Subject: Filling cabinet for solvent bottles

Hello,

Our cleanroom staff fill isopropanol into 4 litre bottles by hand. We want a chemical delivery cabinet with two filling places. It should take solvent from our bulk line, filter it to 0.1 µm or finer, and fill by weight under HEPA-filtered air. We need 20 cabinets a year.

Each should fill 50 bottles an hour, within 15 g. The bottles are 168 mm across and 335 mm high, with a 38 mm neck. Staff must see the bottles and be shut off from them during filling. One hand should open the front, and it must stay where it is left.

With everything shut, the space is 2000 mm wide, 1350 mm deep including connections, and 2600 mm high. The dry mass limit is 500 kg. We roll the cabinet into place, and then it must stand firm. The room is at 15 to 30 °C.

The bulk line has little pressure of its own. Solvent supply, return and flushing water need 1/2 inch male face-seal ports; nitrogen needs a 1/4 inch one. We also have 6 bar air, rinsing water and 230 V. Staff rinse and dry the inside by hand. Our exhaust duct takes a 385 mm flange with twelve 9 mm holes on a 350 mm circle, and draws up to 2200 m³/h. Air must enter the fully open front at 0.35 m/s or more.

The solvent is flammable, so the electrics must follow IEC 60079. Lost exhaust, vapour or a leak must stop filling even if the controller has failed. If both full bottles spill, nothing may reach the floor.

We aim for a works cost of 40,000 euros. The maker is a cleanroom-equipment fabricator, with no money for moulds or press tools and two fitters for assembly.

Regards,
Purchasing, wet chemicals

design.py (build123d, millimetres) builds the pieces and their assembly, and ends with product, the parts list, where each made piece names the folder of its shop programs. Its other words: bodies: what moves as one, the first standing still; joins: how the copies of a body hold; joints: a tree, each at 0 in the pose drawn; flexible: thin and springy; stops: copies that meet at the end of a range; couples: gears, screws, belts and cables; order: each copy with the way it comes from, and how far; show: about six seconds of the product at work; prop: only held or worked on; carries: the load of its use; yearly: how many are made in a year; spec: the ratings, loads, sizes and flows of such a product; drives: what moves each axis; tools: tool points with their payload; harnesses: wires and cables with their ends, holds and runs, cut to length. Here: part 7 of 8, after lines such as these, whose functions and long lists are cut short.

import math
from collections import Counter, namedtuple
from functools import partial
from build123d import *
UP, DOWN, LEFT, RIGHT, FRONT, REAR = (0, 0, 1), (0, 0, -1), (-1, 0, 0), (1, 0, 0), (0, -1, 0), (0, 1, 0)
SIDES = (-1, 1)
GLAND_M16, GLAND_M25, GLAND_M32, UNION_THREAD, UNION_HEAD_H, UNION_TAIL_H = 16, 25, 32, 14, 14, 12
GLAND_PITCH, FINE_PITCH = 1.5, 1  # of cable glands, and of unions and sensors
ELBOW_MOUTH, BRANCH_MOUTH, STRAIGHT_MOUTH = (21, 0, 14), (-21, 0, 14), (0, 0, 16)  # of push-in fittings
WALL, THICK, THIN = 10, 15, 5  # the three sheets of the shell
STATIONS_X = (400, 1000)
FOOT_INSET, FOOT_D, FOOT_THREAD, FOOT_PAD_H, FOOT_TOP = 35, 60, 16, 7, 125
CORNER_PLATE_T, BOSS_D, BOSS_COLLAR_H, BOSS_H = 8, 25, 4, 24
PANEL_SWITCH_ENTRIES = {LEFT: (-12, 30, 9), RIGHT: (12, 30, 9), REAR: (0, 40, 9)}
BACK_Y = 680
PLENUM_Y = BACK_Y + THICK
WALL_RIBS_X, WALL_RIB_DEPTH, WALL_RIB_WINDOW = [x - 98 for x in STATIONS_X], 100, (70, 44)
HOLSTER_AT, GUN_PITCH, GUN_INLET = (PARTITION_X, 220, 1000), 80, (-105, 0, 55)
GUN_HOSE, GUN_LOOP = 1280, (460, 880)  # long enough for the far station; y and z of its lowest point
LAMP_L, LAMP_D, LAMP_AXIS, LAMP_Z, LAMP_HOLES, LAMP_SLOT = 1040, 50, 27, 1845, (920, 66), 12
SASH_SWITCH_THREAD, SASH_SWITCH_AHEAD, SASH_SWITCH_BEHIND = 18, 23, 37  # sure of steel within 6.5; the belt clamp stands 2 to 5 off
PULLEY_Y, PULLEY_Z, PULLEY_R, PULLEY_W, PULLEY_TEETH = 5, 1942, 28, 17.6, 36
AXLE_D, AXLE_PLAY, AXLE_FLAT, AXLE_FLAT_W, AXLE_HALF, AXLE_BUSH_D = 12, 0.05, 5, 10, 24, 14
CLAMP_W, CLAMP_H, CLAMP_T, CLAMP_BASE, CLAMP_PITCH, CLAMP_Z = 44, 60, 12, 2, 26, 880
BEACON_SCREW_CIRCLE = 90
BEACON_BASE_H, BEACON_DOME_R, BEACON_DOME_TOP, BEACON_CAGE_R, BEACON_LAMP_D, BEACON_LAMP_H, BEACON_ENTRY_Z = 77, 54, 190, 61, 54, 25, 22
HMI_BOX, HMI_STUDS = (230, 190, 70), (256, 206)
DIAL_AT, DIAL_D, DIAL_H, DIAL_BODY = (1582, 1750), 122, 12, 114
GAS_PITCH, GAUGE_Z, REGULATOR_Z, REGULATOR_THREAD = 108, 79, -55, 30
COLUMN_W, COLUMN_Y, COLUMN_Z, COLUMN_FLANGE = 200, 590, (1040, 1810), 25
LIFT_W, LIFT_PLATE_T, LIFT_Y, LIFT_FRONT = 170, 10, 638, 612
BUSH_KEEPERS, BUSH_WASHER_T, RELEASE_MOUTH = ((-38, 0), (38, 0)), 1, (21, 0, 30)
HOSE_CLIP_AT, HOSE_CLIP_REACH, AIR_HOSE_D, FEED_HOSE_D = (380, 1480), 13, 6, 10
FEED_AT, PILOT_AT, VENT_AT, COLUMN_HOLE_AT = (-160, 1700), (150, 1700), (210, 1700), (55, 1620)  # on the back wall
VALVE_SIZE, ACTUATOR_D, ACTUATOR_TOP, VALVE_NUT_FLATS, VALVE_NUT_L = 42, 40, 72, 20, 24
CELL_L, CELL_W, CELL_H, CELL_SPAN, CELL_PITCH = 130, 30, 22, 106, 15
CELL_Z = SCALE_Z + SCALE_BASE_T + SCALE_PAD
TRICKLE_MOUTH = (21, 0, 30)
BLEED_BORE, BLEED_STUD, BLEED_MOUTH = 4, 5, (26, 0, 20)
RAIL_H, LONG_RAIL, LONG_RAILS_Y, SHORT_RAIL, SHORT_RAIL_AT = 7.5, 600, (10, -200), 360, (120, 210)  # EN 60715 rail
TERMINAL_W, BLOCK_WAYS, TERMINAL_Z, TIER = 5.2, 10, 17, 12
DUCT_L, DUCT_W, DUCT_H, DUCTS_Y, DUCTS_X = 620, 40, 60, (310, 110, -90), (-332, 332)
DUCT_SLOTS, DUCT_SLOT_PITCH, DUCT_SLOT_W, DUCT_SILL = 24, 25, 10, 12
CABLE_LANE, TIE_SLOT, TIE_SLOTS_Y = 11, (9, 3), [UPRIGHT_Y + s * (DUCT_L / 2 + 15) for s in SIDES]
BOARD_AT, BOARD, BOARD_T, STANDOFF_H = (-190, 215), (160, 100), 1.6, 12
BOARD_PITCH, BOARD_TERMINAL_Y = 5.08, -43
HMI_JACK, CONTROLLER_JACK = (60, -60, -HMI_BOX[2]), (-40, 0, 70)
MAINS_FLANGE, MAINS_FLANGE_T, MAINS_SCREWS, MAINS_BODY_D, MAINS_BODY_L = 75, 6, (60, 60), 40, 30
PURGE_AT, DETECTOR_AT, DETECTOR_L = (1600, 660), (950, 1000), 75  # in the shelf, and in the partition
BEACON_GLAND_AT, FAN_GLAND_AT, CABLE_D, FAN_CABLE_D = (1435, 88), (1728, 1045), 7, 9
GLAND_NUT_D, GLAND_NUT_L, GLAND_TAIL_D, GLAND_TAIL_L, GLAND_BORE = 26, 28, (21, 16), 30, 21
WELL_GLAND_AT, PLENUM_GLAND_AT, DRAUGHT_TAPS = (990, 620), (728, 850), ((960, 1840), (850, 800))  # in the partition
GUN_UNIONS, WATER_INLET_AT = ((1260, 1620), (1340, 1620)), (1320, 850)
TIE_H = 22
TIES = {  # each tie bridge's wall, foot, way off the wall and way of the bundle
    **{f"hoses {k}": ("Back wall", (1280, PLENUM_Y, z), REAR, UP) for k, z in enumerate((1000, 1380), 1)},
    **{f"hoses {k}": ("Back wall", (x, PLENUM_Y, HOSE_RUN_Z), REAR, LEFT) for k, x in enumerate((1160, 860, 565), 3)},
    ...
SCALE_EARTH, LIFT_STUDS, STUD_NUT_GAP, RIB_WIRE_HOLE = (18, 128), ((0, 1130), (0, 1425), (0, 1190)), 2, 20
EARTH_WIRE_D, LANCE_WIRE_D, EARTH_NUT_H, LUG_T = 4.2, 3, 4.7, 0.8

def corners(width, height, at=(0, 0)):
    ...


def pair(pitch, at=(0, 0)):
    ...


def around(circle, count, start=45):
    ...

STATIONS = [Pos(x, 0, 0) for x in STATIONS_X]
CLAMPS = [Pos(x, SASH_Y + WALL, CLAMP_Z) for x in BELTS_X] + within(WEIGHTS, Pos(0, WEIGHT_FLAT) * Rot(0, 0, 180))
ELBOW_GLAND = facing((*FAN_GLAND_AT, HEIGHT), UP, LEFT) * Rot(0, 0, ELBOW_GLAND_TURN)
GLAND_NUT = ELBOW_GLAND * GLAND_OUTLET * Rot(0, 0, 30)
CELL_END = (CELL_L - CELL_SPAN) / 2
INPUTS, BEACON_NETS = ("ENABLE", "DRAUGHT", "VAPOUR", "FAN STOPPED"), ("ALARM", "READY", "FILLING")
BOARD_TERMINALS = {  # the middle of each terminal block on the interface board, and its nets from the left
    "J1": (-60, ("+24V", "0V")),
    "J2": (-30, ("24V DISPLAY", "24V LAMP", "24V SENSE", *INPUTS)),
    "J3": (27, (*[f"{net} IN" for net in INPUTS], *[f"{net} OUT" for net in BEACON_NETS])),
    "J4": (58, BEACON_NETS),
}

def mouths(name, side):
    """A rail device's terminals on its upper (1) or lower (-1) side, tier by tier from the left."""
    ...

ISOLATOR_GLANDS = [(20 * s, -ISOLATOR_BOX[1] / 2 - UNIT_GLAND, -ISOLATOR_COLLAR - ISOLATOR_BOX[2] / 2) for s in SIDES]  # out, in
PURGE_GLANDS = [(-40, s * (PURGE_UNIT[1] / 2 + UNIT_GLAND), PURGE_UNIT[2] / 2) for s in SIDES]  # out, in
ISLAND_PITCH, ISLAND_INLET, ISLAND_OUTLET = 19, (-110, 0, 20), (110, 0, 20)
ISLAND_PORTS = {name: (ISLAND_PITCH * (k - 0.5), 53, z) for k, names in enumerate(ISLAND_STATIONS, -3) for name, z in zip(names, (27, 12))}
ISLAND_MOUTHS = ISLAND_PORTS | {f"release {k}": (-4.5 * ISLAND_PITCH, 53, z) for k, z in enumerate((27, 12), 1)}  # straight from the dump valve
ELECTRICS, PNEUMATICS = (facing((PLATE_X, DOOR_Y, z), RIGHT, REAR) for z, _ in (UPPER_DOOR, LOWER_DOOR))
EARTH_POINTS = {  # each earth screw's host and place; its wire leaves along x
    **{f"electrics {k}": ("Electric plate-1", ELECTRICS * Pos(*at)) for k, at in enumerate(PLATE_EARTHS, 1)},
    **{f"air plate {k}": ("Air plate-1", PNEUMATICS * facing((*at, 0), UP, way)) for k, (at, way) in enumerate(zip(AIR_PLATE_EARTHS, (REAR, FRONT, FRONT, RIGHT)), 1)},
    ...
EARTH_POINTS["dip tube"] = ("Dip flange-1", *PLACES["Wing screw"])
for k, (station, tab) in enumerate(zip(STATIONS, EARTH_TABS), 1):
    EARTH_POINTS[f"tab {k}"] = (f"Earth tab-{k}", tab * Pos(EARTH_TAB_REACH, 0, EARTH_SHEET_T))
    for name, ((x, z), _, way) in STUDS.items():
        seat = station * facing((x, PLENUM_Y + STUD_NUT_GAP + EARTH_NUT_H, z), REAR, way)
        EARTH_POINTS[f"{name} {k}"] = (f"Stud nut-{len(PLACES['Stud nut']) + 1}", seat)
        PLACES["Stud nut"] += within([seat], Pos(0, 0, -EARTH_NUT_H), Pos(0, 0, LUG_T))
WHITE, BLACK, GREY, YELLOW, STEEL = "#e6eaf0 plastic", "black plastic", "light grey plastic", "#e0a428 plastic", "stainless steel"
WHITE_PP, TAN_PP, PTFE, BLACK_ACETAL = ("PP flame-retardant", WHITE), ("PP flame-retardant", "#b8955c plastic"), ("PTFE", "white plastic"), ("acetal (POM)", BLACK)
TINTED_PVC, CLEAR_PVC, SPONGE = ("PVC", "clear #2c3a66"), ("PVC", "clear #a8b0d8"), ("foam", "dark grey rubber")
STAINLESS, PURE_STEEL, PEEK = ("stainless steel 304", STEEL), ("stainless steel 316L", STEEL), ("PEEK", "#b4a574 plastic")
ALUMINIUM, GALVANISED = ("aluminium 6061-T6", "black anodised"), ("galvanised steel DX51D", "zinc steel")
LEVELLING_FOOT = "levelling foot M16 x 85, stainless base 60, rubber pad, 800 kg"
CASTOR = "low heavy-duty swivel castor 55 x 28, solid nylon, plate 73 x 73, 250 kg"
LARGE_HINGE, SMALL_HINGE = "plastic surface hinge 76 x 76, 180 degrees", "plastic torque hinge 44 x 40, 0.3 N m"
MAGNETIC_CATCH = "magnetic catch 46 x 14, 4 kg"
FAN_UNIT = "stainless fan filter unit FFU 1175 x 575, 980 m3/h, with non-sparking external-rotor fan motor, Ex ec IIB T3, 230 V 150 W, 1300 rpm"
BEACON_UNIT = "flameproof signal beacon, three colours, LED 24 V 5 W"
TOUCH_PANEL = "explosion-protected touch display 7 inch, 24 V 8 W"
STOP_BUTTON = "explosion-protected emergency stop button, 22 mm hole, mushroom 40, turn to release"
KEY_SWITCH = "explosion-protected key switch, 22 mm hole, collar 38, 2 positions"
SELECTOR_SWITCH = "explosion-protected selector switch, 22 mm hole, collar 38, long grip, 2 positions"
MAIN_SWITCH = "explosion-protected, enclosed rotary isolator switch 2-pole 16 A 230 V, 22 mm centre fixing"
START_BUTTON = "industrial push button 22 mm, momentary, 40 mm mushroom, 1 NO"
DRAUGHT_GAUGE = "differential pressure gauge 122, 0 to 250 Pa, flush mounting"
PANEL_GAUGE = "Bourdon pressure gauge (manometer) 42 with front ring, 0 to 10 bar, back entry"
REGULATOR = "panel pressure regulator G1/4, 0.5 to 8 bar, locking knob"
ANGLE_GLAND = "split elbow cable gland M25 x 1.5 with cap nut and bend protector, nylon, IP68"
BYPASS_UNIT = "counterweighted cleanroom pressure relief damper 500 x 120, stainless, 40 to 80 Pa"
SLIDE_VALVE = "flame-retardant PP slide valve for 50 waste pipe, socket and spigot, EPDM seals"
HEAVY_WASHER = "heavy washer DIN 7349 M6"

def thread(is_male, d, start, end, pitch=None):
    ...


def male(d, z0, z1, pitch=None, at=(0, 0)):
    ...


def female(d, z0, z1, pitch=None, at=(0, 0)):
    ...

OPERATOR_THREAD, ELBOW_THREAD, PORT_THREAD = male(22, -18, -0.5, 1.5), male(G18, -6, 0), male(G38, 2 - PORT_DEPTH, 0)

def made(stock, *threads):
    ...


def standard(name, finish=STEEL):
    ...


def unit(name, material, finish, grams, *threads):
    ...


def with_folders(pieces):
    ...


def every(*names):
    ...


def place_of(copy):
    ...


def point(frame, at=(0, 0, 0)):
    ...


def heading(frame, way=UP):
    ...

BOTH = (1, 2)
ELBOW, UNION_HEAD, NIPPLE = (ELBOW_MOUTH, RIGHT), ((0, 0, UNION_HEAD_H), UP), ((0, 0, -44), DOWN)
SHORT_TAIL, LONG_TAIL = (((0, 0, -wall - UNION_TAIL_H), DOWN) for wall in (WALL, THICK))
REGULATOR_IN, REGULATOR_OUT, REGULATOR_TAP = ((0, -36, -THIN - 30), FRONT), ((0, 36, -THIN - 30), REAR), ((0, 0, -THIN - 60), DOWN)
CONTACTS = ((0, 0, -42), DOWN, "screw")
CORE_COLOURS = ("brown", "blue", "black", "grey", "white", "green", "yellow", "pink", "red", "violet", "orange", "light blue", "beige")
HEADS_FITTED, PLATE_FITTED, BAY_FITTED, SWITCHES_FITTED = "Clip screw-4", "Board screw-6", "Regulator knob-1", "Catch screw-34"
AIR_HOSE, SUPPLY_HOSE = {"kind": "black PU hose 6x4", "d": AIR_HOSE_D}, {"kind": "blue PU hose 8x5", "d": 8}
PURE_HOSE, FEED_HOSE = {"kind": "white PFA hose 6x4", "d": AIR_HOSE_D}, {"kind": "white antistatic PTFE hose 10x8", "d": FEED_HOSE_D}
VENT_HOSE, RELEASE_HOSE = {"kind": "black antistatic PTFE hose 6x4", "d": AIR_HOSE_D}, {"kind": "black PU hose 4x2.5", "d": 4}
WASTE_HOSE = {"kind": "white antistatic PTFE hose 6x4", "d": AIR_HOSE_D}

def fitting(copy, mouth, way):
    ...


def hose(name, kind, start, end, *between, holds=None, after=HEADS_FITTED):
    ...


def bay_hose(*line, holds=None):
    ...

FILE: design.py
def island_hoses(name, after, users, holds, runs):
    """A bundle from the valve island; users gives each port's fitting at the far end."""
    ends = {f"{port} port": fitting("Valve island-1", ISLAND_MOUTHS[port], REAR) | {"after": BAY_FITTED} for port in users} | {port: fitting(*user) for port, user in users.items()}
    return {"name": name, "after": after, "ends": ends, "holds": holds, "runs": runs, "cables": [(AIR_HOSE if port in ISLAND_PORTS else RELEASE_HOSE) | {"from": f"{port} port", "to": port} for port in users]}


def tie(name, bundle):
    """A cable tie on the named bridge, round a bundle so thick."""
    copy = dict(zip(TIES, every("Tie bridge")))[name]
    return {"tie": copy, "at": point(place_of(copy), (0, 0, TIE_H + bundle / 2)), "along": TIES[name][3]}


def ties(*names, bundle):
    return {name: tie(name, bundle) for name in names}


def hold(copy, at=(0, 0, 12), way=UP):
    return {"by": copy, "at": point(place_of(copy), at), "along": heading(place_of(copy), way)}


def clipped(copy, d):
    return hold(copy, (-HOSE_CLIP_REACH, 0, d / 2 + 1.5), REAR)


def outlet(copy, at, way, by="lead"):
    return fitting(copy, at, way) | {"by": by}


def tied(*via):
    return {"via": via, "cover": "ties"}


Clamp = namedtuple("Clamp", "net amps copy pin side mouth")  # the mouth lies in the electric plate's frame
FIELD_CLAMPS = []  # the upper sides of the rail terminals in use


def clamp(net, amps, copy, pin, side):
    mouth = mouths(copy.rpartition("-")[0], side)[pin - 1]
    return Clamp(net, amps, copy, pin, side, tuple(point(ELECTRICS.inverse() * place_of(copy), mouth)))


def terminal(net, amps, number, side):
    copy, way = divmod(number - 1, BLOCK_WAYS)
    return clamp(net, amps, f"Terminal block-{copy + 1}", way + 1, side)


def earth_terminal(number, side=-1):
    return clamp("PE", 0, f"Earth terminal-{number}", 1, side)


def middle(clamps):
    return tuple(sum(values) / len(clamps) for values in zip(*[each.mouth for each in clamps]))


def ferrules(*clamps):
    """A harness's end at neighbouring clamps, which are its pins from 1 on."""
    central = clamps[len(clamps) // 2]
    if central.copy in BOARD_TERMINALS:
        return {"board": "Interface board-1", "ref": central.copy}
    pins = {str(k): point(ELECTRICS, each.mouth) for k, each in enumerate(clamps, 1)}
    return {"on": central.copy, "by": "ferrule", "at": point(ELECTRICS, middle(clamps)), "out": (0, 0, central.side), "row": REAR, "pins": pins, "fitted_in_place": True}


def field_cables(name, first, units, holds, runs, earth=None):
    """Cables from the units to the rail terminals, counted from first; each unit has its end, core size, diameter, nets and amps."""
    terminals, cables = [], []
    for key, (_, size, d, nets, amps) in units.items():
        cores = []
        for pin, (net, colour) in enumerate(zip(nets, CORE_COLOURS), 1):
            if net == "PE":
                terminals.append(earth_terminal(earth))
            else:
                FIELD_CLAMPS.append(terminal(net, amps, first + len(terminals), 1))
                terminals.append(terminal(net, amps, first + len(terminals), -1))
            cores.append([net, str(len(terminals)), str(pin), "green-yellow" if net == "PE" else colour, terminals[-1].amps])
        cables.append({"kind": f"{len(nets)}x{size} cable", "d": d, "from": "rail", "to": key, "cores": cores})
    ends = {"rail": ferrules(*terminals)} | {key: end for key, (end, *_) in units.items()}
    return {"name": name, "after": SWITCHES_FITTED, "ends": ends, "holds": holds, "runs": runs, "cables": cables}


def barrier_cables(name, units, holds, runs):
    """Blue, intrinsically safe cables; they keep out of the ducts, and end on the barriers' own terminals."""
    clamps = {net: clamp(net, 0.02, copy, pin, -1) for copy, (_, _, nets) in BARRIER_NETS.items() for pin, net in enumerate(nets, 1)}
    used = [net for *_, nets in units.values() for net in nets]
    cables = [
        {"kind": f"{size} blue cable", "d": d, "from": "rail", "to": key, "cores": [[net, str(used.index(net) + 1), str(pin), "screen" if "SCREEN" in net else colour, 0.02] for pin, (net, colour) in enumerate(zip(nets, CORE_COLOURS), 1)]}
        for key, (_, size, d, nets) in units.items()
    ]
    ends = {"rail": ferrules(*[clamps[net] for net in used])} | {key: end for key, (end, *_) in units.items()}
    return {"name": name, "after": SWITCHES_FITTED, "ends": ends, "holds": holds, "runs": runs, "cables": cables}


def panel_switch(k, way):
    return outlet(f"Panel switch-{k}", PANEL_SWITCH_ENTRIES[way], way, "screw")


def panel_link(k, start, end, *between):
    """Carries the intrinsically safe loop on to the next panel's switch; the last switch closes it."""
    cores = [[net, str(pin), str(pin), colour, 0.02] for pin, (net, colour) in enumerate(zip(loops(f"PANELS {k}"), CORE_COLOURS), 1)]
    holds = ties(*between[1::2], bundle=4)
    return {"name": f"Panel link {k}", "after": SWITCHES_FITTED, "ends": {"a": start, "b": end}, "holds": holds, "runs": [["a", *between, "b"]], "cables": [{"kind": "2x0.25 blue cable", "d": 4, "from": "a", "to": "b", "cores": cores}]}


def mains_cable(name, circuit, start, end, length):
    cores = [[f"{circuit} L", "1", "1", "brown", 2], [f"{circuit} N", "2", "2", "blue", 2], ["PE", "3", "3", "green-yellow", 0]]
    return {"name": name, "after": SWITCHES_FITTED, "ends": {"a": start, "b": end}, "runs": [["a", length, "b"]], "cables": [{"kind": "3x1.5 cable", "d": CABLE_D, "from": "a", "to": "b", "cores": cores}]}


def lug(copy, place):
    return {"on": copy, "by": "ring M5", "at": point(place), "out": heading(place, RIGHT), "row": heading(place), "fitted_in_place": True}


def earth_bond(name, start, end, *between, holds=None, wire="4 mm2 green-yellow"):
    """An end is a harness's end, or the name of an earth screw."""
    ends = {key: lug(*EARTH_POINTS[each]) if isinstance(each, str) else each for key, each in (("a", start), ("b", end))}
    return {"name": name, "after": SWITCHES_FITTED, "ends": ends, "holds": holds or {}, "runs": [["a", *between, "b"]], "wires": [["PE", "a.1", "b.1", wire]]}


def lance_bond(k):
    """Hangs in a loop beside the column, from the set screw that bites on the lance."""
    start, clip = lug(f"Earth nut-{2 * k - 1}", place_of(f"Earth nut-{2 * k}") * Pos(0, 0, -LUG_T)), clipped(f"Wire clip-{k}", LANCE_WIRE_D)
    loop = [point(STATIONS[k - 1], at) for at in ((-70, 470, 1405), (-125, 585, 1365), (FEED_AT[0], 665, 1490))]
    return earth_bond(f"Lance earth {k}", start, f"tab {k}", 95, "clip", 590, *loop, holds={"clip": clip}, wire="1.5 mm2 green-yellow flex")


def station_bonds(k):
    """From the earthed lift plate to the lance's tab, and to the scale."""
    x = STATIONS_X[k - 1]
    through_rib = [WALL_RIBS_X[k - 1] + THICK / 2, PLENUM_Y + RIB_WIRE_HOLE, LIFT_STUDS[1][1]]
    through_wall = [[x + 10, y, CELL_Z + CELL_H / 2] for y in (BACK_Y - 20, PLENUM_Y + 10)]
    scale = earth_bond(f"Scale earth {k}", f"scale {k}", f"lift foot {k}", 660, *through_wall) | {"after": f"Scale screw-{4 * k}"}
    scale["ends"]["b"]["after"] = SWITCHES_FITTED
    return [earth_bond(f"Lift earth {k}", f"lift top {k}", f"tab rear {k}", 345, through_rib), scale]


def bridge(name):
    return [f"{name} {pole}" for pole in ("E+", "E-", "S+", "S-")]


def loops(*names):
    return [f"{name} {pole}" for name in names for pole in "+-"]


def head_hoses(k):
    return [
        hose(f"Feed hose {k}", FEED_HOSE, (f"Hose nut-{k}", (0, 0, VALVE_NUT_L), UP), (f"Feed union-{k}", (0, 0, 32), UP), 600),
        hose(f"Pilot hose {k}", PURE_HOSE, (f"Pilot union-{k}", STRAIGHT_MOUTH, UP), (f"Pilot tee-{k}", *LONG_TAIL), 640),
        hose(f"Vent hose {k}", VENT_HOSE, (f"Vent elbow-{k}", *ELBOW), (f"Vent ejector-{k}", *LONG_TAIL), 105, "clip", 600, holds={"clip": clipped(f"Hose clip-{k}", AIR_HOSE_D)}),
        hose(f"Ejector hose {k}", AIR_HOSE, (f"Pilot tee-{k}", *ELBOW), (f"Vent ejector-{k}", *ELBOW), 130),
    ]


def gun_hose(name, k):
    """Hangs in a loop clear of the deck until the gun is taken."""
    return hose(name, PURE_HOSE, (f"Gun union-{k}", *UNION_HEAD), (f"Hand gun-{k}", GUN_INLET, LEFT), GUN_HOSE, [GUN_UNIONS[k - 1][0] - GUN_PITCH / 2, *GUN_LOOP])


def into_column(k, rise, aside=0):
    x, z = STATIONS_X[k - 1] + COLUMN_HOLE_AT[0] + aside, COLUMN_HOLE_AT[1] + rise
    return [[x, PLENUM_Y + 15, z], [x, BACK_Y, z]]


def out_of_column(k):
    x, z = STATIONS_X[k - 1] + COLUMN_HOLE_AT[0], COLUMN_HOLE_AT[1]
    return [[x - 25, COLUMN_Y + 17, z], [x + 10, LIFT_Y, z], [x + 10, PLENUM_Y + 10, z]]


def duct_ties(k, lane, bundle):
    """Ties on the plate at both ends of an upright duct, on whose floor a field cable lies."""
    x = DUCTS_X[k - 1] + lane * CABLE_LANE
    return {name: {"tie": "Electric plate-1", "at": point(ELECTRICS, (x, y, bundle / 2 + 1.2)), "along": DOWN} for name, y in zip(("duct foot", "duct top"), TIE_SLOTS_Y)}


def down_the_duct(to_rail, *loop):
    """The way on to the terminals, in a loop whose lowest point is given."""
    return ["duct top", TIE_SLOTS_Y[1] - TIE_SLOTS_Y[0], "duct foot", to_rail, point(ELECTRICS, loop), "rail"]


SUPPLY = ("+24V", "0V")
SENSORS = (("DOWN 1", "UP 1"), ("DOWN 2", "UP 2"), ("START 1", "START 2"))
TRIPS = ("VAPOUR", "DRAUGHT", "LEAK", "LEVEL", "PANELS")  # relay contacts in series, shut while all is well; each net lies behind the contact of its name
BARRIER_NETS = {  # each barrier's amps, and the nets on its safe and its hazardous side
    **{f"Cell barrier-{k}": (0.02, (*bridge(f"SCALE {k}"), f"PE {k}"), (*bridge(f"CELL {k}"), f"SCREEN {k}")) for k in BOTH},
    **{f"Switch barrier-{k}": (0.05, (*SUPPLY, *names), loops(*names)) for k, names in enumerate(SENSORS, 1)},
    **{f"Trip barrier-{k}": (0.4, (*SUPPLY, *TRIPS[k - 1 : k + 3]), loops(TRIPS[k], TRIPS[k + 2])) for k in BOTH},
}
WELL_HOSES = island_hoses(
    "Well hoses",
    BAY_FITTED,
    {"supply": ("Pilot elbow-1", *ELBOW), "flush": ("Pilot elbow-2", *ELBOW), "return": ("Pilot elbow-3", *ELBOW), "pump": ("Trickle valve-1", *ELBOW), "trickle": ("Trickle valve-1", TRICKLE_MOUTH, RIGHT)},
    {"gather": tie("well bundle", 16), "wall": hold("Well gland-1"), "fan out": {"at": [1240, *WELL_GLAND_AT], "along": LEFT}},
    [
        ["supply port", 270, "gather"],
        ["flush port", 255, "gather"],
        ["return port", 240, "gather"],
        ["pump port", 225, "gather"],
        ["trickle port", 220, "gather"],
        {"via": ["gather", 455, "wall", 145, "fan out"], "cover": "ties"},
        ["fan out", 370, "supply"],
        ["fan out", 280, "flush"],
        ["fan out", 195, "return"],
        ["fan out", 685, "pump"],
        ["fan out", 680, "trickle"],
    ],
)
PLENUM_HOSES = island_hoses(
    "Plenum hoses",
    "Lift screw-8",
    {f"{move} {k}": user for k in BOTH for move, user in (("raise", (f"Holding valve-{k}", *ELBOW)), ("release", (f"Holding valve-{k}", RELEASE_MOUTH, RIGHT)), ("lower", (f"Flow control-{k}", *ELBOW)), ("fill", (f"Pilot tee-{k}", BRANCH_MOUTH, LEFT)))},
    {"gather": tie("plenum bundle", 21), "wall": hold("Plenum gland-1")} | ties("hoses 1", "hoses 2", "hoses 3", "hoses 4", "hoses 5", bundle=21) | ties("nitrogen 3", bundle=AIR_HOSE_D),
    [
        ["raise 1 port", 375, "gather"],
        ["lower 1 port", 380, "gather"],
        ["raise 2 port", 355, "gather"],
        ["lower 2 port", 365, "gather"],
        ["fill 1 port", 350, "gather"],
        ["fill 2 port", 340, "gather"],
        ["release 1 port", 392, "gather"],
        ["release 2 port", 398, "gather"],
        ["nitrogen", 415, "nitrogen 3", 300, "gather"],
        {"via": ["gather", 210, "wall", 205, "hoses 1", 390, "hoses 2", 210, "hoses 3", 302, "hoses 4", 297, "hoses 5"], "cover": "ties"},
        ["hoses 2", 290, "gun"],
        ["hoses 3", 195, "fill 2"],
        ["hoses 3", 295, *into_column(2, -8), "raise 2"],
        ["hoses 3", 345, *into_column(2, 8), "lower 2"],
        ["hoses 3", 280, *into_column(2, -12, 7), "release 2"],
        ["hoses 5", 195, "fill 1"],
        ["hoses 5", 300, *into_column(1, -8), "raise 1"],
        ["hoses 5", 350, *into_column(1, 8), "lower 1"],
        ["hoses 5", 285, *into_column(1, -12, 7), "release 1"],
    ],
)
PLENUM_HOSES["ends"] |= {"nitrogen": fitting("Regulator body-2", *REGULATOR_OUT) | {"after": BAY_FITTED}, "gun": fitting("Gun union-2", *LONG_TAIL)}
PLENUM_HOSES["cables"].append(PURE_HOSE | {"from": "nitrogen", "to": "gun"})
FILTER_HOSES = {  # they fall all the way to the site's solvent drain
    "name": "Filter waste hoses",
    "after": BAY_FITTED,
    "ends": {key: end for k, name in enumerate(("vent", "drain"), 1) for key, end in ((name, fitting(f"Bleed valve-{k}", BLEED_MOUTH, RIGHT)), (f"{name} port", fitting(f"Waste union-{k}", *SHORT_TAIL)))},
    "holds": ties("waste 1", "waste 2", bundle=11),
    "runs": [["vent", 555, "waste 1"], ["drain", 450, "waste 1"], tied("waste 1", 298, "waste 2"), ["waste 2", 275, "vent port"], ["waste 2", 265, "drain port"]],
    "cables": [WASTE_HOSE | {"from": name, "to": f"{name} port"} for name in ("vent", "drain")],
}

HARNESSES = [
    bay_hose("Air inlet hose", SUPPLY_HOSE, ("Air inlet-1", *SHORT_TAIL), ("Air filter-1", (38, 0, 31), RIGHT), 350),
    bay_hose("Filtered air hose", SUPPLY_HOSE, ("Air filter-1", (-38, 0, 31), LEFT), ("Regulator body-1", *REGULATOR_IN), 690, [1510, 500, 500]),
    bay_hose("Island hose", SUPPLY_HOSE, ("Regulator body-1", *REGULATOR_OUT), ("Valve island-1", ISLAND_INLET, LEFT), 360),
    bay_hose("Purge hose", AIR_HOSE, ("Valve island-1", ISLAND_OUTLET, RIGHT), ("Purge nozzle-1", *SHORT_TAIL), 440),
    bay_hose("Nitrogen inlet hose", PURE_HOSE, ("Nitrogen port-1", (0, 0, -WALL), DOWN), ("Regulator body-2", *REGULATOR_IN), 530, "nitrogen 1", 382, "nitrogen 2", 530, holds=ties("nitrogen 1", "nitrogen 2", bundle=AIR_HOSE_D)),
    *[bay_hose(f"Gauge hose {k}", PURE_HOSE, (f"Regulator body-{k}", *REGULATOR_TAP), (f"Gauge case-{k}", *NIPPLE), 220) for k in BOTH],
    bay_hose("Dial hose", AIR_HOSE, ("Dial case-1", (-22, 0, -54), DOWN), ("Draught tap-1", *UNION_HEAD), 455, "dial 1", 282, "dial 2", 275, holds=ties("dial 1", "dial 2", bundle=AIR_HOSE_D)),
    bay_hose("Dial reference hose", AIR_HOSE, ("Dial case-1", (22, 0, -54), DOWN), ("Room tap-1", *SHORT_TAIL), 245),
    bay_hose("Draught switch hose", AIR_HOSE, ("Draught switch-1", (10, -50, 15), FRONT), ("Draught tap-2", *UNION_HEAD), 305, "draught 1", 520, "draught 2", 270, holds=ties("draught 1", "draught 2", bundle=AIR_HOSE_D)),
    WELL_HOSES,
    PLENUM_HOSES,
    FILTER_HOSES,
    hose("Water hose", PURE_HOSE, ("Water inlet-1", *SHORT_TAIL), ("Gun union-1", *LONG_TAIL), 930),
    gun_hose("Water gun hose", 1),
    gun_hose("Nitrogen gun hose", 2),
    *head_hoses(1),
    *head_hoses(2),
    field_cables(
        "Panel cables",
        1,
        {
            "display": (outlet("Touch panel-1", (-60, -60, -HMI_BOX[2]), DOWN, "screw"), "0.75", 5.5, ("24V DISPLAY", "0V"), 0.4),
            "stop": (outlet("Contact block-1", *CONTACTS), "0.5", 6.8, ("GUARD A0", "GUARD A1", "GUARD B0", "GUARD B1", "FAN RUN", "FAN COIL"), 0.2),
            "key": (outlet("Contact block-2", *CONTACTS), "0.5", 5, ("24V SENSE", "ENABLE"), 0.1),
            "selector": (outlet("Contact block-3", *CONTACTS), "0.75", 5.5, ("24V LAMP", "LAMP"), 1.4),
        },
        ties("upper bay", bundle=14),
        [["display", 305, "upper bay"], ["stop", 215, "upper bay"], ["key", 245, "upper bay"], ["selector", 330, "upper bay"], tied("upper bay", 425, "rail")],
    ),
    field_cables(
        "Sash cable",
        13,
        {"switch": (outlet("Sash switch-1", (0, 0, SASH_SWITCH_BEHIND), UP), "0.5", 5.8, ("24V SENSE", "0V", "GUARD A0", "GUARD B0"), 0.1)},
        {"wall": hold("Cable gland-3")},
        [["switch", 185, "wall", 530, "rail"]],
    ),
    barrier_cables(
        "Front cables",
        {
            "level": (outlet("Liquid sensor-1", (0, 0, 45), UP), "2x0.25", 4, loops("LEVEL")),
            "leak": (outlet("Liquid sensor-2", (0, 0, 45), UP), "2x0.25", 4, loops("LEAK")),
            "panels": (panel_switch(2, LEFT), "2x0.25", 4, loops("PANELS")),
            "draught": (outlet("Draught switch-1", (-36, 0, 25), LEFT, "screw"), "2x0.25", 4, loops("DRAUGHT")),
            **{f"start {k}": (outlet(f"Contact block-{k + 3}", (15, 0, -30), RIGHT, "screw"), "2x0.5", 5, loops(f"START {k}")) for k in BOTH},
        },
        ties("rib", bundle=7) | ties("channel 1", bundle=11) | ties("channel 2", bundle=12) | ties("riser 1", bundle=13) | {"wall": hold("Bay gland-1"), "shelf": hold("Shelf gland-1")},
        [
            ["level", 580, "rib"],
            ["panels", 185, "channel 2"],
            ["draught", 480, "riser 1"],
            ["leak", 485, "rib"],
            ["start 1", 405, "channel 1"],
            ["start 2", 200, "channel 2"],
            tied("rib", 350, [680, 90, 620], "channel 1", 415, "channel 2", 195, "wall", 240, [1425, 90, 720], "riser 1", 115, "shelf", 258, "rail"),
        ],
    ),
    panel_link(1, panel_switch(2, RIGHT), panel_switch(1, LEFT), 310, "panel link 1", 310),
    panel_link(2, panel_switch(1, REAR), panel_switch(3, REAR), 332, "panel link 2", 342, "panel link 3", 332),
    field_cables(
        "Island cable",
        21,
        {"island": (outlet("Valve island-1", (-80, -45, 20), FRONT), "0.25", CABLE_D, ("DUMP", "0V", *[port.upper() for port in ISLAND_PORTS]), 0.3)},
        ties("riser 2", bundle=CABLE_D) | {"shelf": hold("Cable gland-4")},
        [["island", 500, "riser 2", 115, "shelf", 335, "rail"]],
    ),
    field_cables(
        "Beacon cable",
        42,
        {"beacon": (outlet("Beacon base-1", (-70, 0, BEACON_ENTRY_Z), LEFT), "0.75 white", CABLE_D, ("ALARM", "0V", "READY", "FILLING"), 0.2)},
        {"roof": hold("Cable gland-1")} | duct_ties(1, -1, CABLE_D),
        [["beacon", 120, "roof", 175, *down_the_duct(610, -125, -420, 10)]],
    ),
    barrier_cables(
        "Station cables",
        {
            **{f"cell {k}": (outlet(f"Load cell-{k}", (0, CELL_SPAN + CELL_END, CELL_H / 2), REAR), "4x0.25 screened", 4.5, (*bridge(f"CELL {k}"), f"SCREEN {k}")) for k in BOTH},
            **{
                f"{end} {k}": (outlet(f"Reed switch-{2 * k - n}", (0, -1.5, 14 * s), (0, 0, s)), "2x0.14", 2.8, loops(f"{end.upper()} {k}"))
                for k in BOTH
                for end, n, s in (("down", 1, 1), ("up", 0, -1))
            },
        },
        ties("cell 1 low", "cell 1 high", "cell 2 low", "cell 2 high", "reed 1", "reed 2", bundle=5) | ties("top 1", "top middle", "top 2", "cells 1", "cells 2", "cells 3", "cells 4", bundle=11) | {"wall": hold("Bay gland-2")},
        [
            *[[f"cell {k}", 500, *[[x, y, CELL_Z + CELL_H / 2] for y in (BACK_Y - 20, PLENUM_Y + 10)], f"cell {k} low", 440, f"cell {k} high", 555, f"top {k}"] for k, x in enumerate(STATIONS_X, 1)],
            *[[f"{end} {k}", length, *out_of_column(k), f"reed {k}"] for k in BOTH for end, length in (("down", 335), ("up", 350))],
            *[[f"reed {k}", 155, f"top {k}"] for k in BOTH],
            tied("top 1", 272, "top middle", 331, "top 2", 270, "wall", 230, "cells 1", 302, "cells 2", 320, "cells 3", 342, "cells 4", 340, "rail"),
        ],
    ),
    field_cables(
        "Lamp cable",
        46,
        {"lamp": (outlet("Lamp-1", (LAMP_L / 2, 0, LAMP_AXIS), RIGHT), "1.0", CABLE_D, ("LAMP", "0V"), 1.4)},
        {"wall": hold("Cable gland-2")} | duct_ties(2, 0, CABLE_D),
        [["lamp", 165, "wall", 320, *down_the_duct(375, 220, -390, 30)]],
    ),
    field_cables(
        "Detector cable",
        48,
        {"head": (outlet("Vapour detector-1", (0, 0, DETECTOR_L), UP), "0.5", 5.4, ("24V SENSE", "0V", "VAPOUR"), 0.4)},
        ties("detector", bundle=5.4),
        [["head", 180, "detector", 330, "rail"]],
    ),
    field_cables(
        "Fan cable",
        57,
        {"motor": (outlet("Hood gland-1", (0, 0, 23), UP), "1.5 white", FAN_CABLE_D, ("FAN L", "FAN N", "PE"), 0.7)},
        {"roof": hold("Elbow gland tail-1", (0, 0, GLAND_TAIL_L / 2), DOWN)} | ties("fan", bundle=FAN_CABLE_D) | duct_ties(2, 1, FAN_CABLE_D),
        [
            ["motor", 410, [1400, 600, 2040], "fan", 345, "roof"],
            ["roof", 560, point(GLAND_NUT), *[point(ELBOW_GLAND, at) for at in ((4, 0, 30), (0, 0, 5), (0, 0, -30))], *down_the_duct(305, 265, -380, 15)],
        ],
        earth=1,
    ),
    mains_cable("Mains cable", "MAINS", outlet("Mains inlet-1", (0, 0, -MAINS_BODY_L), DOWN, "screw"), outlet("Isolator contacts-1", ISOLATOR_GLANDS[1], FRONT, "screw"), 380),
    mains_cable("Isolator cable", "SWITCHED", outlet("Isolator contacts-1", ISOLATOR_GLANDS[0], FRONT, "screw"), outlet("Purge controller-1", PURGE_GLANDS[1], REAR, "screw"), 150),
    field_cables(
        "Bay supply cable",
        59,
        {"relay": (outlet("Purge controller-1", PURGE_GLANDS[0], FRONT, "screw"), "1.5", CABLE_D, ("L", "N", "PE"), 2)},
        ties("mains", bundle=CABLE_D),
        [["relay", 290, "mains", 345, "rail"]],
        earth=2,
    ),
    {
        "name": "Bus cable",
        "after": SWITCHES_FITTED,
        "ends": {"display": outlet("Touch panel-1", HMI_JACK, DOWN, "RJ45") | {"row": RIGHT}, "controller": outlet("Controller-1", CONTROLLER_JACK, UP, "RJ45") | {"row": REAR}},
        "runs": [["display", 380, "controller"]],
        "cables": [{"kind": "green Cat6 cable", "d": 6, "from": "display", "to": "controller"}],
    },
    earth_bond("Electric plate earth", ferrules(earth_terminal(3)), "electrics 1", 145),
    earth_bond("Air plate earth", ferrules(earth_terminal(4)), "air plate 1", 225, "shelf", 250, holds={"shelf": hold("Earth gland-1")}),
    earth_bond("Frame earth", "air plate 2", "frame", 500),
    earth_bond("Filter earth", "air plate 3", "filter", 115, "wall", 230, holds={"wall": hold("Earth gland-2")}),
    earth_bond("Feed pipe earth", "air plate 4", "risers", 130, "wall", 195, holds={"wall": hold("Earth gland-3")}),
    earth_bond("Carboy earth", "stand", "dip tube", 340, "carboy earth 1", 342, "carboy earth 2", 365, holds=ties("carboy earth 1", "carboy earth 2", bundle=EARTH_WIRE_D)),
    {
        "name": "Station earths",
        "after": SWITCHES_FITTED,
        "ends": {name: lug(*EARTH_POINTS[name]) for k in BOTH for name in (f"electrics {k + 1}", f"lift feed {k}")},
        "holds": {"wall": hold("Twin gland-1")} | ties("earth 1", bundle=2 * EARTH_WIRE_D) | ties("earth 2", "earth 3", bundle=EARTH_WIRE_D),
        "runs": [["electrics 2", 125, "wall"], ["electrics 3", 125, "wall"], tied("wall", 400, "earth 1"), ["earth 1", 160, "lift feed 2"], ["earth 1", 334, "earth 2", 232, "earth 3", 200, "lift feed 1"]],
        "wires": [["PE", f"electrics {k + 1}.1", f"lift feed {k}.1", "4 mm2 green-yellow"] for k in BOTH],
    },
    *[lance_bond(k) for k in BOTH],
    *[bond for k in BOTH for bond in station_bonds(k)],
]

# ---------------------------------------------------------------- The wiring of the electric plate

PROTECTED = ["PROTECTED L", "PROTECTED N"]
MAINS_NETS = [f"{circuit}{pole}" for circuit in ("", "SUPPLY ", "FAN FEED ", "FAN SWITCHED ", "FAN ") for pole in "LN"] + ["PE"]
DISTRIBUTORS = dict(zip(("24V SENSE", *SUPPLY), every("Distributor")))
DEVICE_NETS = {  # each device's amps, and the nets on its upper and its lower side
    "Earth leakage breaker-1": (2, ("L", "N"), PROTECTED),
    "Circuit breaker-2": (2, ("FAN FEED L", "FAN FEED N"), PROTECTED),
    "Contactor-2": (0.7, ("FAN FEED L", "FAN FEED N", None, "24V SENSE", "FAN COIL"), ("FAN SWITCHED L", "FAN SWITCHED N", None, "FAN STOPPED", "0V")),
    "Speed controller-1": (0.7, ("FAN L", "FAN N", "FAN SWITCHED L", "FAN SWITCHED N"), ()),
    "Circuit breaker-1": (1.2, ("SUPPLY L", "SUPPLY N"), PROTECTED),
    "Power supply-1": (3.5, ("PE", "SUPPLY N", "SUPPLY L"), SUPPLY),
    "Safety relay-1": (0.3, (TRIPS[-1], "+24V", "+24V", "+24V", "RESTART"), ("0V", "COIL", "24V GUARDED", "SAFE", "GUARD A1", "GUARD B1")),
    "Contactor-1": (0.3, ("24V GUARDED", None, None, "RESET", "COIL"), ("24V VALVES", None, None, "RESTART", "0V")),
    "Controller-1": (0.3, (*SUPPLY, *[f"{net} IN" for net in INPUTS], "SAFE", *sum(SENSORS, ()), *TRIPS[2:]), (*SUPPLY, *[f"{net} OUT" for net in BEACON_NETS], "RESET", "DRAUGHT", "FAN RUN")),
    "Signal module-1": (0.3, ("24V VALVES", "0V"), ("DUMP", *[name.upper() for name in ISLAND_PORTS])),
    "Weighing module-1": (0.1, SUPPLY, (*bridge("SCALE 2"), *bridge("SCALE 1"))),
    **BARRIER_NETS,
}
CLAMPS = [
    *[clamp(net, amps, copy, pin, side) for copy, (amps, *rows) in DEVICE_NETS.items() for side, nets in zip((1, -1), rows) for pin, net in enumerate(nets, 1) if net],
    *[Clamp(net, 2.6, ref, pin, -1, (BOARD_AT[0] + x, BOARD_AT[1] + BOARD_TERMINAL_Y - 5, STANDOFF_H + BOARD_T + 5)) for ref, (x, nets) in BOARD_TERMINALS.items() for pin, net in enumerate(nets, 1)],
    *FIELD_CLAMPS,
    earth_terminal(2, 1),
    *[earth_terminal(k + 2, 1)._replace(net=f"PE {k}") for k in BOTH],
]
FERRULE_L, WIRE_Z, SENSOR_WIRE_Z, LONG_RUN = 5, RAIL_H + TERMINAL_Z, 42, 250


def links(net):
    """A net's wires: a star from the nearest free ways of its distributor, or else a chain with twin ferrules."""
    users = [each for each in CLAMPS if each.net == net]
    if net not in DISTRIBUTORS:
        return list(zip(users, users[1:]))
    free = [clamp(net, math.inf, DISTRIBUTORS[net], way + 1, side) for side in SIDES for way in range(BLOCK_WAYS)]
    star = []
    for user in users:
        free.sort(key=lambda way: (duct_of(way) != duct_of(user), math.dist(way.mouth, user.mouth)))
        star.append((free.pop(0), user))
    return star


def duct_of(each):
    """The height of the duct that a clamp faces."""
    return min((y for y in DUCTS_Y if (y - each.mouth[1]) * each.side > 0), key=lambda y: abs(y - each.mouth[1]))


def duct_along(path):
    """The duct that holds a path's longest straight."""
    start, end = max(zip(path, path[1:]), key=lambda straight: math.dist(*straight))
    centre = point(ELECTRICS, (Vector(start) + Vector(end)) / 2)
    return min(every("Duct", "Upright duct"), key=lambda copy: math.dist(point(place_of(copy)), centre))


def slot_of(x):
    return (x // DUCT_SLOT_PITCH + 0.5) * DUCT_SLOT_PITCH


def stretches(paths):
    """Joins the paths wherever only two of them meet."""
    for tip, count in Counter(tip for path in paths for tip in (path[0], path[-1])).items():
        if count == 2:
            first, second = [path if path[-1] == tip else path[::-1] for path in paths if tip in (path[0], path[-1])]
            paths = [path for path in paths if tip not in (path[0], path[-1])] + [first + second[-2::-1]]
    return paths

def plate_wiring(name, nets, wire, upright_x=None, lane=(0, WIRE_Z), cover=None):
    """Bunches of wires enter the ducts through the nearest slots, and keep to a lane there, off the duct's middle and off the plate.

    They change ducts in the upright one. A covered bundle stays together up to its clamps.
    """
    pairs = [link for net in nets for link in links(net)]
    bunches = {}
    for each in sorted({each for link in pairs for each in link}, key=lambda each: (each.copy, each.side, each.pin)):
        bunches.setdefault(each.copy.rpartition("-")[0] if cover else (each.copy, each.side, slot_of(each.mouth[0])), []).append(each)
    ends, pins, names, paths, forks = {}, {}, {}, [], {}
    for bunch in bunches.values():
        first, (x, y, z) = bunch[0], middle(bunch)
        key, duct, slot = f"{first.copy} {'upper' if first.side > 0 else 'lower'} {first.pin}", duct_of(first), slot_of(x)
        ends[key] = ferrules(*bunch)
        pins |= {each: f"{key}.{k}" for k, each in enumerate(bunch, 1)}
        paths.append([(x, y + first.side * FERRULE_L, z), (slot, duct - first.side * (DUCT_W / 2 + 3), (z + lane[1]) / 2), (slot, duct + lane[0], lane[1])])
        names[paths[-1][0]] = key
        forks.setdefault(duct + lane[0], set()).add(slot)
    lines = [[(x, y, lane[1]) for x in sorted(slots_x | {upright_x} - {None})] for y, slots_x in forks.items()] + [[(upright_x, y, lane[1]) for y in sorted(forks)]]
    holds, runs = {}, []
    for path in stretches(paths + [list(step) for line in lines for step in zip(line, line[1:])]):
        for tip in (path[0], path[-1]):
            if tip not in names:
                names[tip] = f"fork {len(holds) + 1}"
                holds[names[tip]] = {"at": point(ELECTRICS, tip), "along": UP if tip[0] == upright_x else REAR}
        length = math.ceil(sum(map(math.dist, path, path[1:])))
        via = [names[path[0]], length, *[point(ELECTRICS, spot) for spot in path[1:-1]], names[path[-1]]]
        runs.append({"via": via, "dressed": True} | ({"cover": cover} if cover else {}) | ({"in": duct_along(path)} if length > LONG_RUN else {}))
    wires = [[a.net, pins[a], pins[b], wire(a.net, min(a.amps, b.amps)), min(a.amps, b.amps)] for a, b in pairs]
    return {"name": name, "after": PLATE_FITTED, "ends": ends, "holds": holds, "runs": runs, "wires": wires}


def mains_wire(net, amps):
    return "1.5 mm2 " + {"L": "black", "N": "light blue", "E": "green-yellow"}[net[-1]]


def control_wire(net, amps):
    return f"{1.5 if amps > 3 else 0.75 if amps > 1 else 0.5} mm2 {'white' if net == '0V' else 'blue'}"


def sensor_wire(net, amps):
    return "0.5 mm2 violet"


def barrier_earth_wire(net, amps):
    return "2.5 mm2 green-yellow"


BARRIER_EARTHS = [f"PE {k}" for k in BOTH]
SENSOR_NETS = bridge("SCALE 1") + bridge("SCALE 2") + BARRIER_EARTHS
CONTROL_NETS = [net for net in dict.fromkeys(each.net for each in CLAMPS) if net not in MAINS_NETS + PROTECTED + SENSOR_NETS]
HARNESSES += [
    plate_wiring("Mains wiring", MAINS_NETS, mains_wire, DUCTS_X[1]),
    plate_wiring("Breaker links", PROTECTED, mains_wire),
    plate_wiring("Control wiring", CONTROL_NETS, control_wire, DUCTS_X[0]),
    *[plate_wiring(f"Weighing link {k}", bridge(f"SCALE {k}"), sensor_wire, lane=(10 * k - 15, SENSOR_WIRE_Z), cover="twisted") for k in BOTH],
    plate_wiring("Barrier earths", BARRIER_EARTHS, barrier_earth_wire, lane=(0, SENSOR_WIRE_Z + 10)),
]

product = {
    "name": "Two-station chemical delivery cabinet",
    "yearly": 20,
    "pieces": with_folders({
        "Front rail": made(STAINLESS),
        "Rear rail": made(STAINLESS),
        "Cross rail": made(STAINLESS),
        "Corner plate": made(STAINLESS),
        "Foot boss": made(STAINLESS, female(FOOT_THREAD, -BOSS_COLLAR_H, BOSS_H)),
        "Foot": unit(LEVELLING_FOOT, *STAINLESS, 480, male(FOOT_THREAD, 40, FOOT_TOP)),
        "Foot pad": unit(LEVELLING_FOOT, "rubber NBR", "#b8482e rubber", 20),
        "Foot nut": standard("ISO4032 M16"),
        "Castor fork": unit(CASTOR, "mild steel", "blackened steel", 460),
        "Castor wheel": unit(CASTOR, "PA6", BLACK, 90),
        "Castor screw": standard("ISO4762 M6x10"),
        "Shell washer": unit(HEAVY_WASHER, *STAINLESS, 5),
        "Shell screw": standard("ISO4762 M6x20"),
        "Front wall": made(WHITE_PP),
        "Rear wall": made(WHITE_PP),
        "Left wall": made(WHITE_PP),
        "Right wall": made(WHITE_PP),
        "Floor": made(WHITE_PP),
        "Roof": made(WHITE_PP),
        "Partition": made(WHITE_PP),
        "Bay shelf": made(WHITE_PP),
        "Corner strip": made(TAN_PP),
        "Seam strip": made(TAN_PP),
        "Rear gasket": made(SPONGE),
        "Rear cover": made(WHITE_PP),
        "Rear cover screw": standard("ISO7045 M5x16"),
        "Hatch gasket": made(SPONGE),
        "Valve hatch": made(WHITE_PP),
        "Hatch screw": standard("ISO7045 M5x16"),
        "Cover seat": made(WHITE_PP),
        "Seat rail": made(WHITE_PP),
        "Seat stile": made(WHITE_PP),
        "Bay gasket": made(SPONGE),
        "Bay cover": made(WHITE_PP),
        "Bay cover screw": standard("ISO7045 M5x25"),
        "Bypass frame": unit(BYPASS_UNIT, *STAINLESS, 950),
        "Bypass flap": unit(BYPASS_UNIT, *STAINLESS, 720),
        "Bypass screw": standard("ISO7045 M4x12"),
        "Exhaust collar": made(WHITE_PP),
        "Exhaust flange": made(WHITE_PP),
        "Tub floor": made(WHITE_PP),
        "Tub front": made(WHITE_PP),
        "Sill": made(WHITE_PP),
        "Tub rib": made(WHITE_PP),
        "Drain pipe": made(WHITE_PP),
        "Drain valve body": unit(SLIDE_VALVE, WHITE_PP[0], GREY, 130),
        "Drain valve gate": unit(SLIDE_VALVE, "PP", BLACK, 20),
        "Pipe sleeve": made(WHITE_PP),
        "Well vent": made(WHITE_PP),
        "Back wall": made(WHITE_PP),
        "Wall rib": made(WHITE_PP),
        "Bearer": made(WHITE_PP),
        "Scale bridge": made(WHITE_PP),
        "Deck": made(WHITE_PP),
        "Louvre": made(WHITE_PP),
        "Louvre screw": unit("knurled thumb screw M6 x 16, PVDF", "PVDF", WHITE, 8, male(6, -16, 0)),
        "Holster": made(WHITE_PP),
        "Hand gun": unit("PTFE hand spray gun for water or nitrogen, 5 bar", "PTFE", WHITE, 160),
        "Lamp": unit("flameproof explosion-protected LED lamp, tube 50 x 1040 with two feet, 24 V 32 W, IP67", "PC", "white plastic", 2100),
        "Lamp screw": standard("ISO7045 M5x16"),
        "Upper door": made(WHITE_PP),
        "Lower door": made(WHITE_PP),
        "Door pull": unit("snap-in recessed pull 46 x 110", "PP", BLACK, 16),
        "Wall leaf": unit(LARGE_HINGE, "PA6-GF30", BLACK, 36),
        "Door leaf": unit(LARGE_HINGE, "PA6-GF30", BLACK, 28),
        "Wall leaf screw": standard("ISO10642 M5x16", "blackened steel"),
        "Door leaf screw": standard("ISO10642 M5x16", "blackened steel"),
        "Switch bar": made(WHITE_PP),
        "Door bar": made(WHITE_PP),
        "Cover bar": made(WHITE_PP),
        "Access panel": made(WHITE_PP),
        "Round pull": unit("snap-in recessed pull, round 62", "PP", BLACK, 9),
        "Panel bar": made(WHITE_PP),
        "Catch": unit(MAGNETIC_CATCH, "PP", WHITE, 14),
        "Strike": unit("strike plate 40 x 12 for a magnetic catch", "stainless steel 430", STEEL, 4),
        "Panel switch": unit("sealed interlock switch with plunger, 2 NO gold contacts, three cable entries", "PBT-GF30", "red plastic", 25),
        "Catch screw": standard("TAPPING 2.9x9.5"),
        "Strike screw": standard("TAPPING 2.9x6.5"),
        "Left guide": made(WHITE_PP),
        "Right guide": made(WHITE_PP),
        "Guide cover": made(WHITE_PP),
        "Guide screw": standard("ISO7045 M5x60"),
        "Sash bumper": unit("rubber buffer 10 x 10, stud M4 x 10", "rubber EPDM", "black rubber", 3, male(4, -10, 0)),
        "Sash stop": made(WHITE_PP),
        "Threshold": made(WHITE_PP),
        "Lintel": made(WHITE_PP),
        "Sash switch": unit("explosion-protected, encapsulated inductive safety sensor M18, 8 mm, 24 V", *STAINLESS, 90, male(SASH_SWITCH_THREAD, -SASH_SWITCH_AHEAD, 0, FINE_PITCH)),
        "Sash plate": made(WHITE_PP),
        "Rim rail": made(WHITE_PP),
        "Rim stile": made(WHITE_PP),
        "Pane": made(TINTED_PVC),
        "Pane screw": standard("ISO7045 M4x14"),
        "Belt clamp": unit("toothed belt end clamp HTD 5M x 16, nickel-plated steel", "mild steel", "nickel", 220, *[thread(False, 5, (x, 0, 0), (x, CLAMP_T, 0)) for x, _ in pair(CLAMP_PITCH)]),
        "Clamp screw": standard("ISO10642 M5x20"),
        "Sash belt": unit("timing belt HTD 5M, 16 wide, open, 2310 long, steel cords", "rubber PU", "#ece9e0 rubber", 140) | {"flexible": True},
        "Pulley bracket": made(BLACK_ACETAL),
        "Bracket screw": standard("ISO4762 M6x16", "blackened steel"),
        "Axle bush": unit("flanged plain bush 12 x 14 x 12, flange 20, plastic", "PA6", "dark grey plastic", 1),
        "Pulley": unit("timing pulley HTD 5M, 36 teeth, bore 12", "acetal (POM)", BLACK, 55, thread(False, 5, (AXLE_D / 2, 0, 0), (PULLEY_R - 3, 0, 0))),
        "Pulley set screw": standard("ISO4026 M5x16"),
        "Drive axle": made(("stainless steel 304", "blackened steel")),
        "Idler axle": made(STAINLESS),
        "Cross shaft": made(("aluminium 6063-T6", "#1e2028 paint")),
        "Cross pin": unit("slotted spring pin ISO 8752 4 x 28", "spring steel", "blackened steel", 2),
        "Counterweight": made(STAINLESS),
        "Weight tube": made(WHITE_PP),
        "Tube shelf": made(WHITE_PP),
        "Long curb": made(WHITE_PP),
        "End curb": made(WHITE_PP),
        "Fan gasket": made(SPONGE),
        "Diffuser": made(WHITE_PP),
        "Diffuser screw": standard("ISO7045 M4x16"),
        "HEPA filter": unit("HEPA filter panel H13, 1170 x 564 x 69", "aluminium frame, glass fibre paper", "white", 7800),
        "Fan hood": unit(FAN_UNIT, *STAINLESS, 11000),
        "Left hood end": unit(FAN_UNIT, *STAINLESS, 1700),
        "Right hood end": unit(FAN_UNIT, *STAINLESS, 1700),
        "Hood gland": unit(FAN_UNIT, "PA6", WHITE, 9),
        "Hood gland nut": unit(FAN_UNIT, "PA6", WHITE, 1.3),
        "Filter angle": unit(FAN_UNIT, *STAINLESS, 160),
        "Hood screw": standard("ISO7045 M5x16"),
        "Fan deck": unit(FAN_UNIT, *STAINLESS, 3800),
        "Motor bridge": unit(FAN_UNIT, *STAINLESS, 2300),
        "Side rivet": unit(FAN_UNIT, *STAINLESS, 0.6),
        "Bridge screw": unit(FAN_UNIT, *STAINLESS, 2.5),
        "Top rivet": unit(FAN_UNIT, *STAINLESS, 0.6),
        "Fan motor": unit(FAN_UNIT, "aluminium", "black paint", 1600),
        "Fan wheel": unit(FAN_UNIT, "aluminium", "aluminium", 2300),
        "Inlet ring": unit(FAN_UNIT, "galvanised steel", "zinc steel", 330),
        "Prefilter": unit("prefilter panel G3, 400 x 400 x 21", "aluminium frame, polyester fleece", "white", 450),
        "Hood handle": unit(FAN_UNIT, *STAINLESS, 210),
        "Handle rivet": unit(FAN_UNIT, *STAINLESS, 0.7),
        "Prefilter screw": standard("TAPPING 3.5x9.5"),
        "Beacon pad": made(WHITE_PP),
        "Beacon base": unit(BEACON_UNIT, "aluminium", "#9a9c9e paint", 1300, *[female(5, 0, 14, at=at) for at in around(BEACON_SCREW_CIRCLE, 3, 90)]),
        "Beacon dome": unit(BEACON_UNIT, "glass", "clear", 350),
        "Beacon cage": unit(BEACON_UNIT, *STAINLESS, 90),
        "Beacon core": unit(BEACON_UNIT, "PC", "white plastic", 60),
        "Beacon green lamp": unit(BEACON_UNIT, "PC", "#1f5c46 plastic", 20),
        "Beacon amber lamp": unit(BEACON_UNIT, "PC", "#c07a3c plastic", 20),
        "Beacon red lamp": unit(BEACON_UNIT, "PC", "#b02848 plastic", 20),
        "Beacon screw": standard("ISO4762 M5x40"),
        "Elbow gland": unit(ANGLE_GLAND, "PA6", BLACK, 32, male(GLAND_M25, -WALL, 0, GLAND_PITCH)),
        "Elbow gland screw": unit(ANGLE_GLAND, *STAINLESS, 1.3),
        "Elbow gland nut": unit(ANGLE_GLAND, "PA6", WHITE, 12),
        "Elbow gland tail": unit(ANGLE_GLAND, "PA6", BLACK, 7),
        "Control plate": made(WHITE_PP),
        "Control gasket": made(("foam", "white rubber")),
        "Control plate screw": unit("pan head screw M5 x 16, white nylon", "PA6", WHITE, 0.6, male(5, -16, 0)),
        "Touch panel": unit(TOUCH_PANEL, "stainless steel 304", "#b4b4ac paint", 2600, *[male(5, -14, 0, at=at) for at in corners(*HMI_STUDS)]),
        "Touch panel mask": unit(TOUCH_PANEL, "PC", "#808380 plastic", 30),
        "Touch panel surround": unit(TOUCH_PANEL, "PC", BLACK, 10),
        "Touch panel screen": unit(TOUCH_PANEL, "PC", "#3e4a52 plastic", 150),
        "Touch panel plate": unit(TOUCH_PANEL, "aluminium", "#3a3a3a paint", 6),
        "Touch panel nut": standard("ISO4032 M5"),
        "Stop guard": unit("guard collar 80 for a 22 mm emergency stop", "PA6", YELLOW, 45),
        "Stop button body": unit(STOP_BUTTON, "PA6", YELLOW, 22, OPERATOR_THREAD),
        "Stop button head": unit(STOP_BUTTON, "PA6", "#b8202e plastic", 14),
        "Key switch body": unit(KEY_SWITCH, "PA6", BLACK, 30, OPERATOR_THREAD),
        "Key": unit(KEY_SWITCH, "nickel silver", "nickel", 25),
        "Key ring": unit("split ring 10 x 1.2", "spring steel", "nickel", 0.3),
        "Spare key": unit("second key, cut to the lock", "nickel silver", "nickel", 10),
        "Selector body": unit(SELECTOR_SWITCH, "PA6", BLACK, 20, OPERATOR_THREAD),
        "Selector grip": unit(SELECTOR_SWITCH, "PA6", BLACK, 10),
        "Isolator body": unit(MAIN_SWITCH, "PA6", "yellow plastic", 40, OPERATOR_THREAD),
        "Isolator grip": unit(MAIN_SWITCH, "PA6", "red plastic", 10),
        "Contact block": unit("contact block with fixing collar for 22 mm operators, up to 3 contacts, 10 A", "PA6", GREY, 32, female(22, -15, 0, 1.5)),
        "Isolator contacts": unit(MAIN_SWITCH, "PA6 V0", GREY, 350, female(22, -15, 0, 1.5)),
        "Button plate": made(WHITE_PP),
        "Button cup": made(WHITE_PP),
        "Button plate screw": unit("pan head screw M4 x 12, white nylon", "PA6", WHITE, 0.3, male(4, -12, 0)),
        "Start button body": unit(START_BUTTON, "PA6", BLACK, 14, OPERATOR_THREAD),
        "Start button head": unit(START_BUTTON, "PA6", BLACK, 10),
        "Dial case": unit(DRAUGHT_GAUGE, "aluminium", "#45474c paint", 420, male(DIAL_BODY, -30, -5, 2)),
        "Dial face": unit(DRAUGHT_GAUGE, "aluminium", "white paint", 15),
        "Dial pointer": unit(DRAUGHT_GAUGE, "aluminium", "black paint", 1),
        "Dial lens": unit(DRAUGHT_GAUGE, "acrylic", "clear", 20),
        "Dial ring": unit(DRAUGHT_GAUGE, "aluminium", "aluminium", 60, female(DIAL_BODY, 0, 8, 2)),
        "Niche back": made(WHITE_PP),
        "Niche rail": made(WHITE_PP),
        "Niche stile": made(WHITE_PP),
        "Niche door": made(CLEAR_PVC),
        "Niche knob": made(WHITE_PP),
        "Niche knob screw": standard("ISO7045 M5x20"),
        "Niche wall leaf": unit(SMALL_HINGE, "acetal (POM)", BLACK, 9),
        "Niche door leaf": unit(SMALL_HINGE, "acetal (POM)", BLACK, 7),
        "Niche wall screw": standard("ISO10642 M4x14", "blackened steel"),
        "Niche door screw": standard("ISO10642 M4x14", "blackened steel"),
        "Gauge case": unit(PANEL_GAUGE, "mild steel", "black paint", 70, male(42, -24, -2, 1.5)),
        "Gauge face": unit(PANEL_GAUGE, "aluminium", "white paint", 3),
        "Gauge pointer": unit(PANEL_GAUGE, "aluminium", "black paint", 0.2),
        "Gauge lens": unit(PANEL_GAUGE, "PC", "clear", 2),
        "Gauge ring": unit(PANEL_GAUGE, "PA6", BLACK, 5, female(42, 0, 6, 1.5)),
        "Regulator body": unit(REGULATOR, "aluminium", "light grey paint", 220, male(REGULATOR_THREAD, 0, 12, 1.5)),
        "Regulator nut": unit(REGULATOR, "acetal (POM)", "#9a9c9e plastic", 12, female(REGULATOR_THREAD, 0, 10, 1.5)),
        "Regulator knob": unit(REGULATOR, "acetal (POM)", "#6e7072 plastic", 15),
        "Lift plate": made(ALUMINIUM),
        "Lift screw": standard("ISO4762 M8x25"),
        "Lower block": made(ALUMINIUM),
        "Upper block": made(ALUMINIUM),
        "Block screw": standard("ISO10642 M6x20"),
        "Guide shaft": unit("hardened and ground guide shaft 20 h6 x 391, stainless", "stainless steel 420", "ground steel", 950),
        "Splash shield": made(TAN_PP),
        "Shield screw": standard("ISO4762 M5x80"),
        "Carriage": made(ALUMINIUM),
        "Lift bush": unit("linear ball bush 20 x 32 x 42, stainless, sealed, 882 N", "stainless steel 440C", "ground steel", 87),
        "Bush spacer": made(("aluminium 6061-T6", "aluminium")),
        "Bush washer": unit("large washer ISO 7093 M4", *STAINLESS, 0.8),
        "Bush screw": standard("ISO7045 M4x8"),
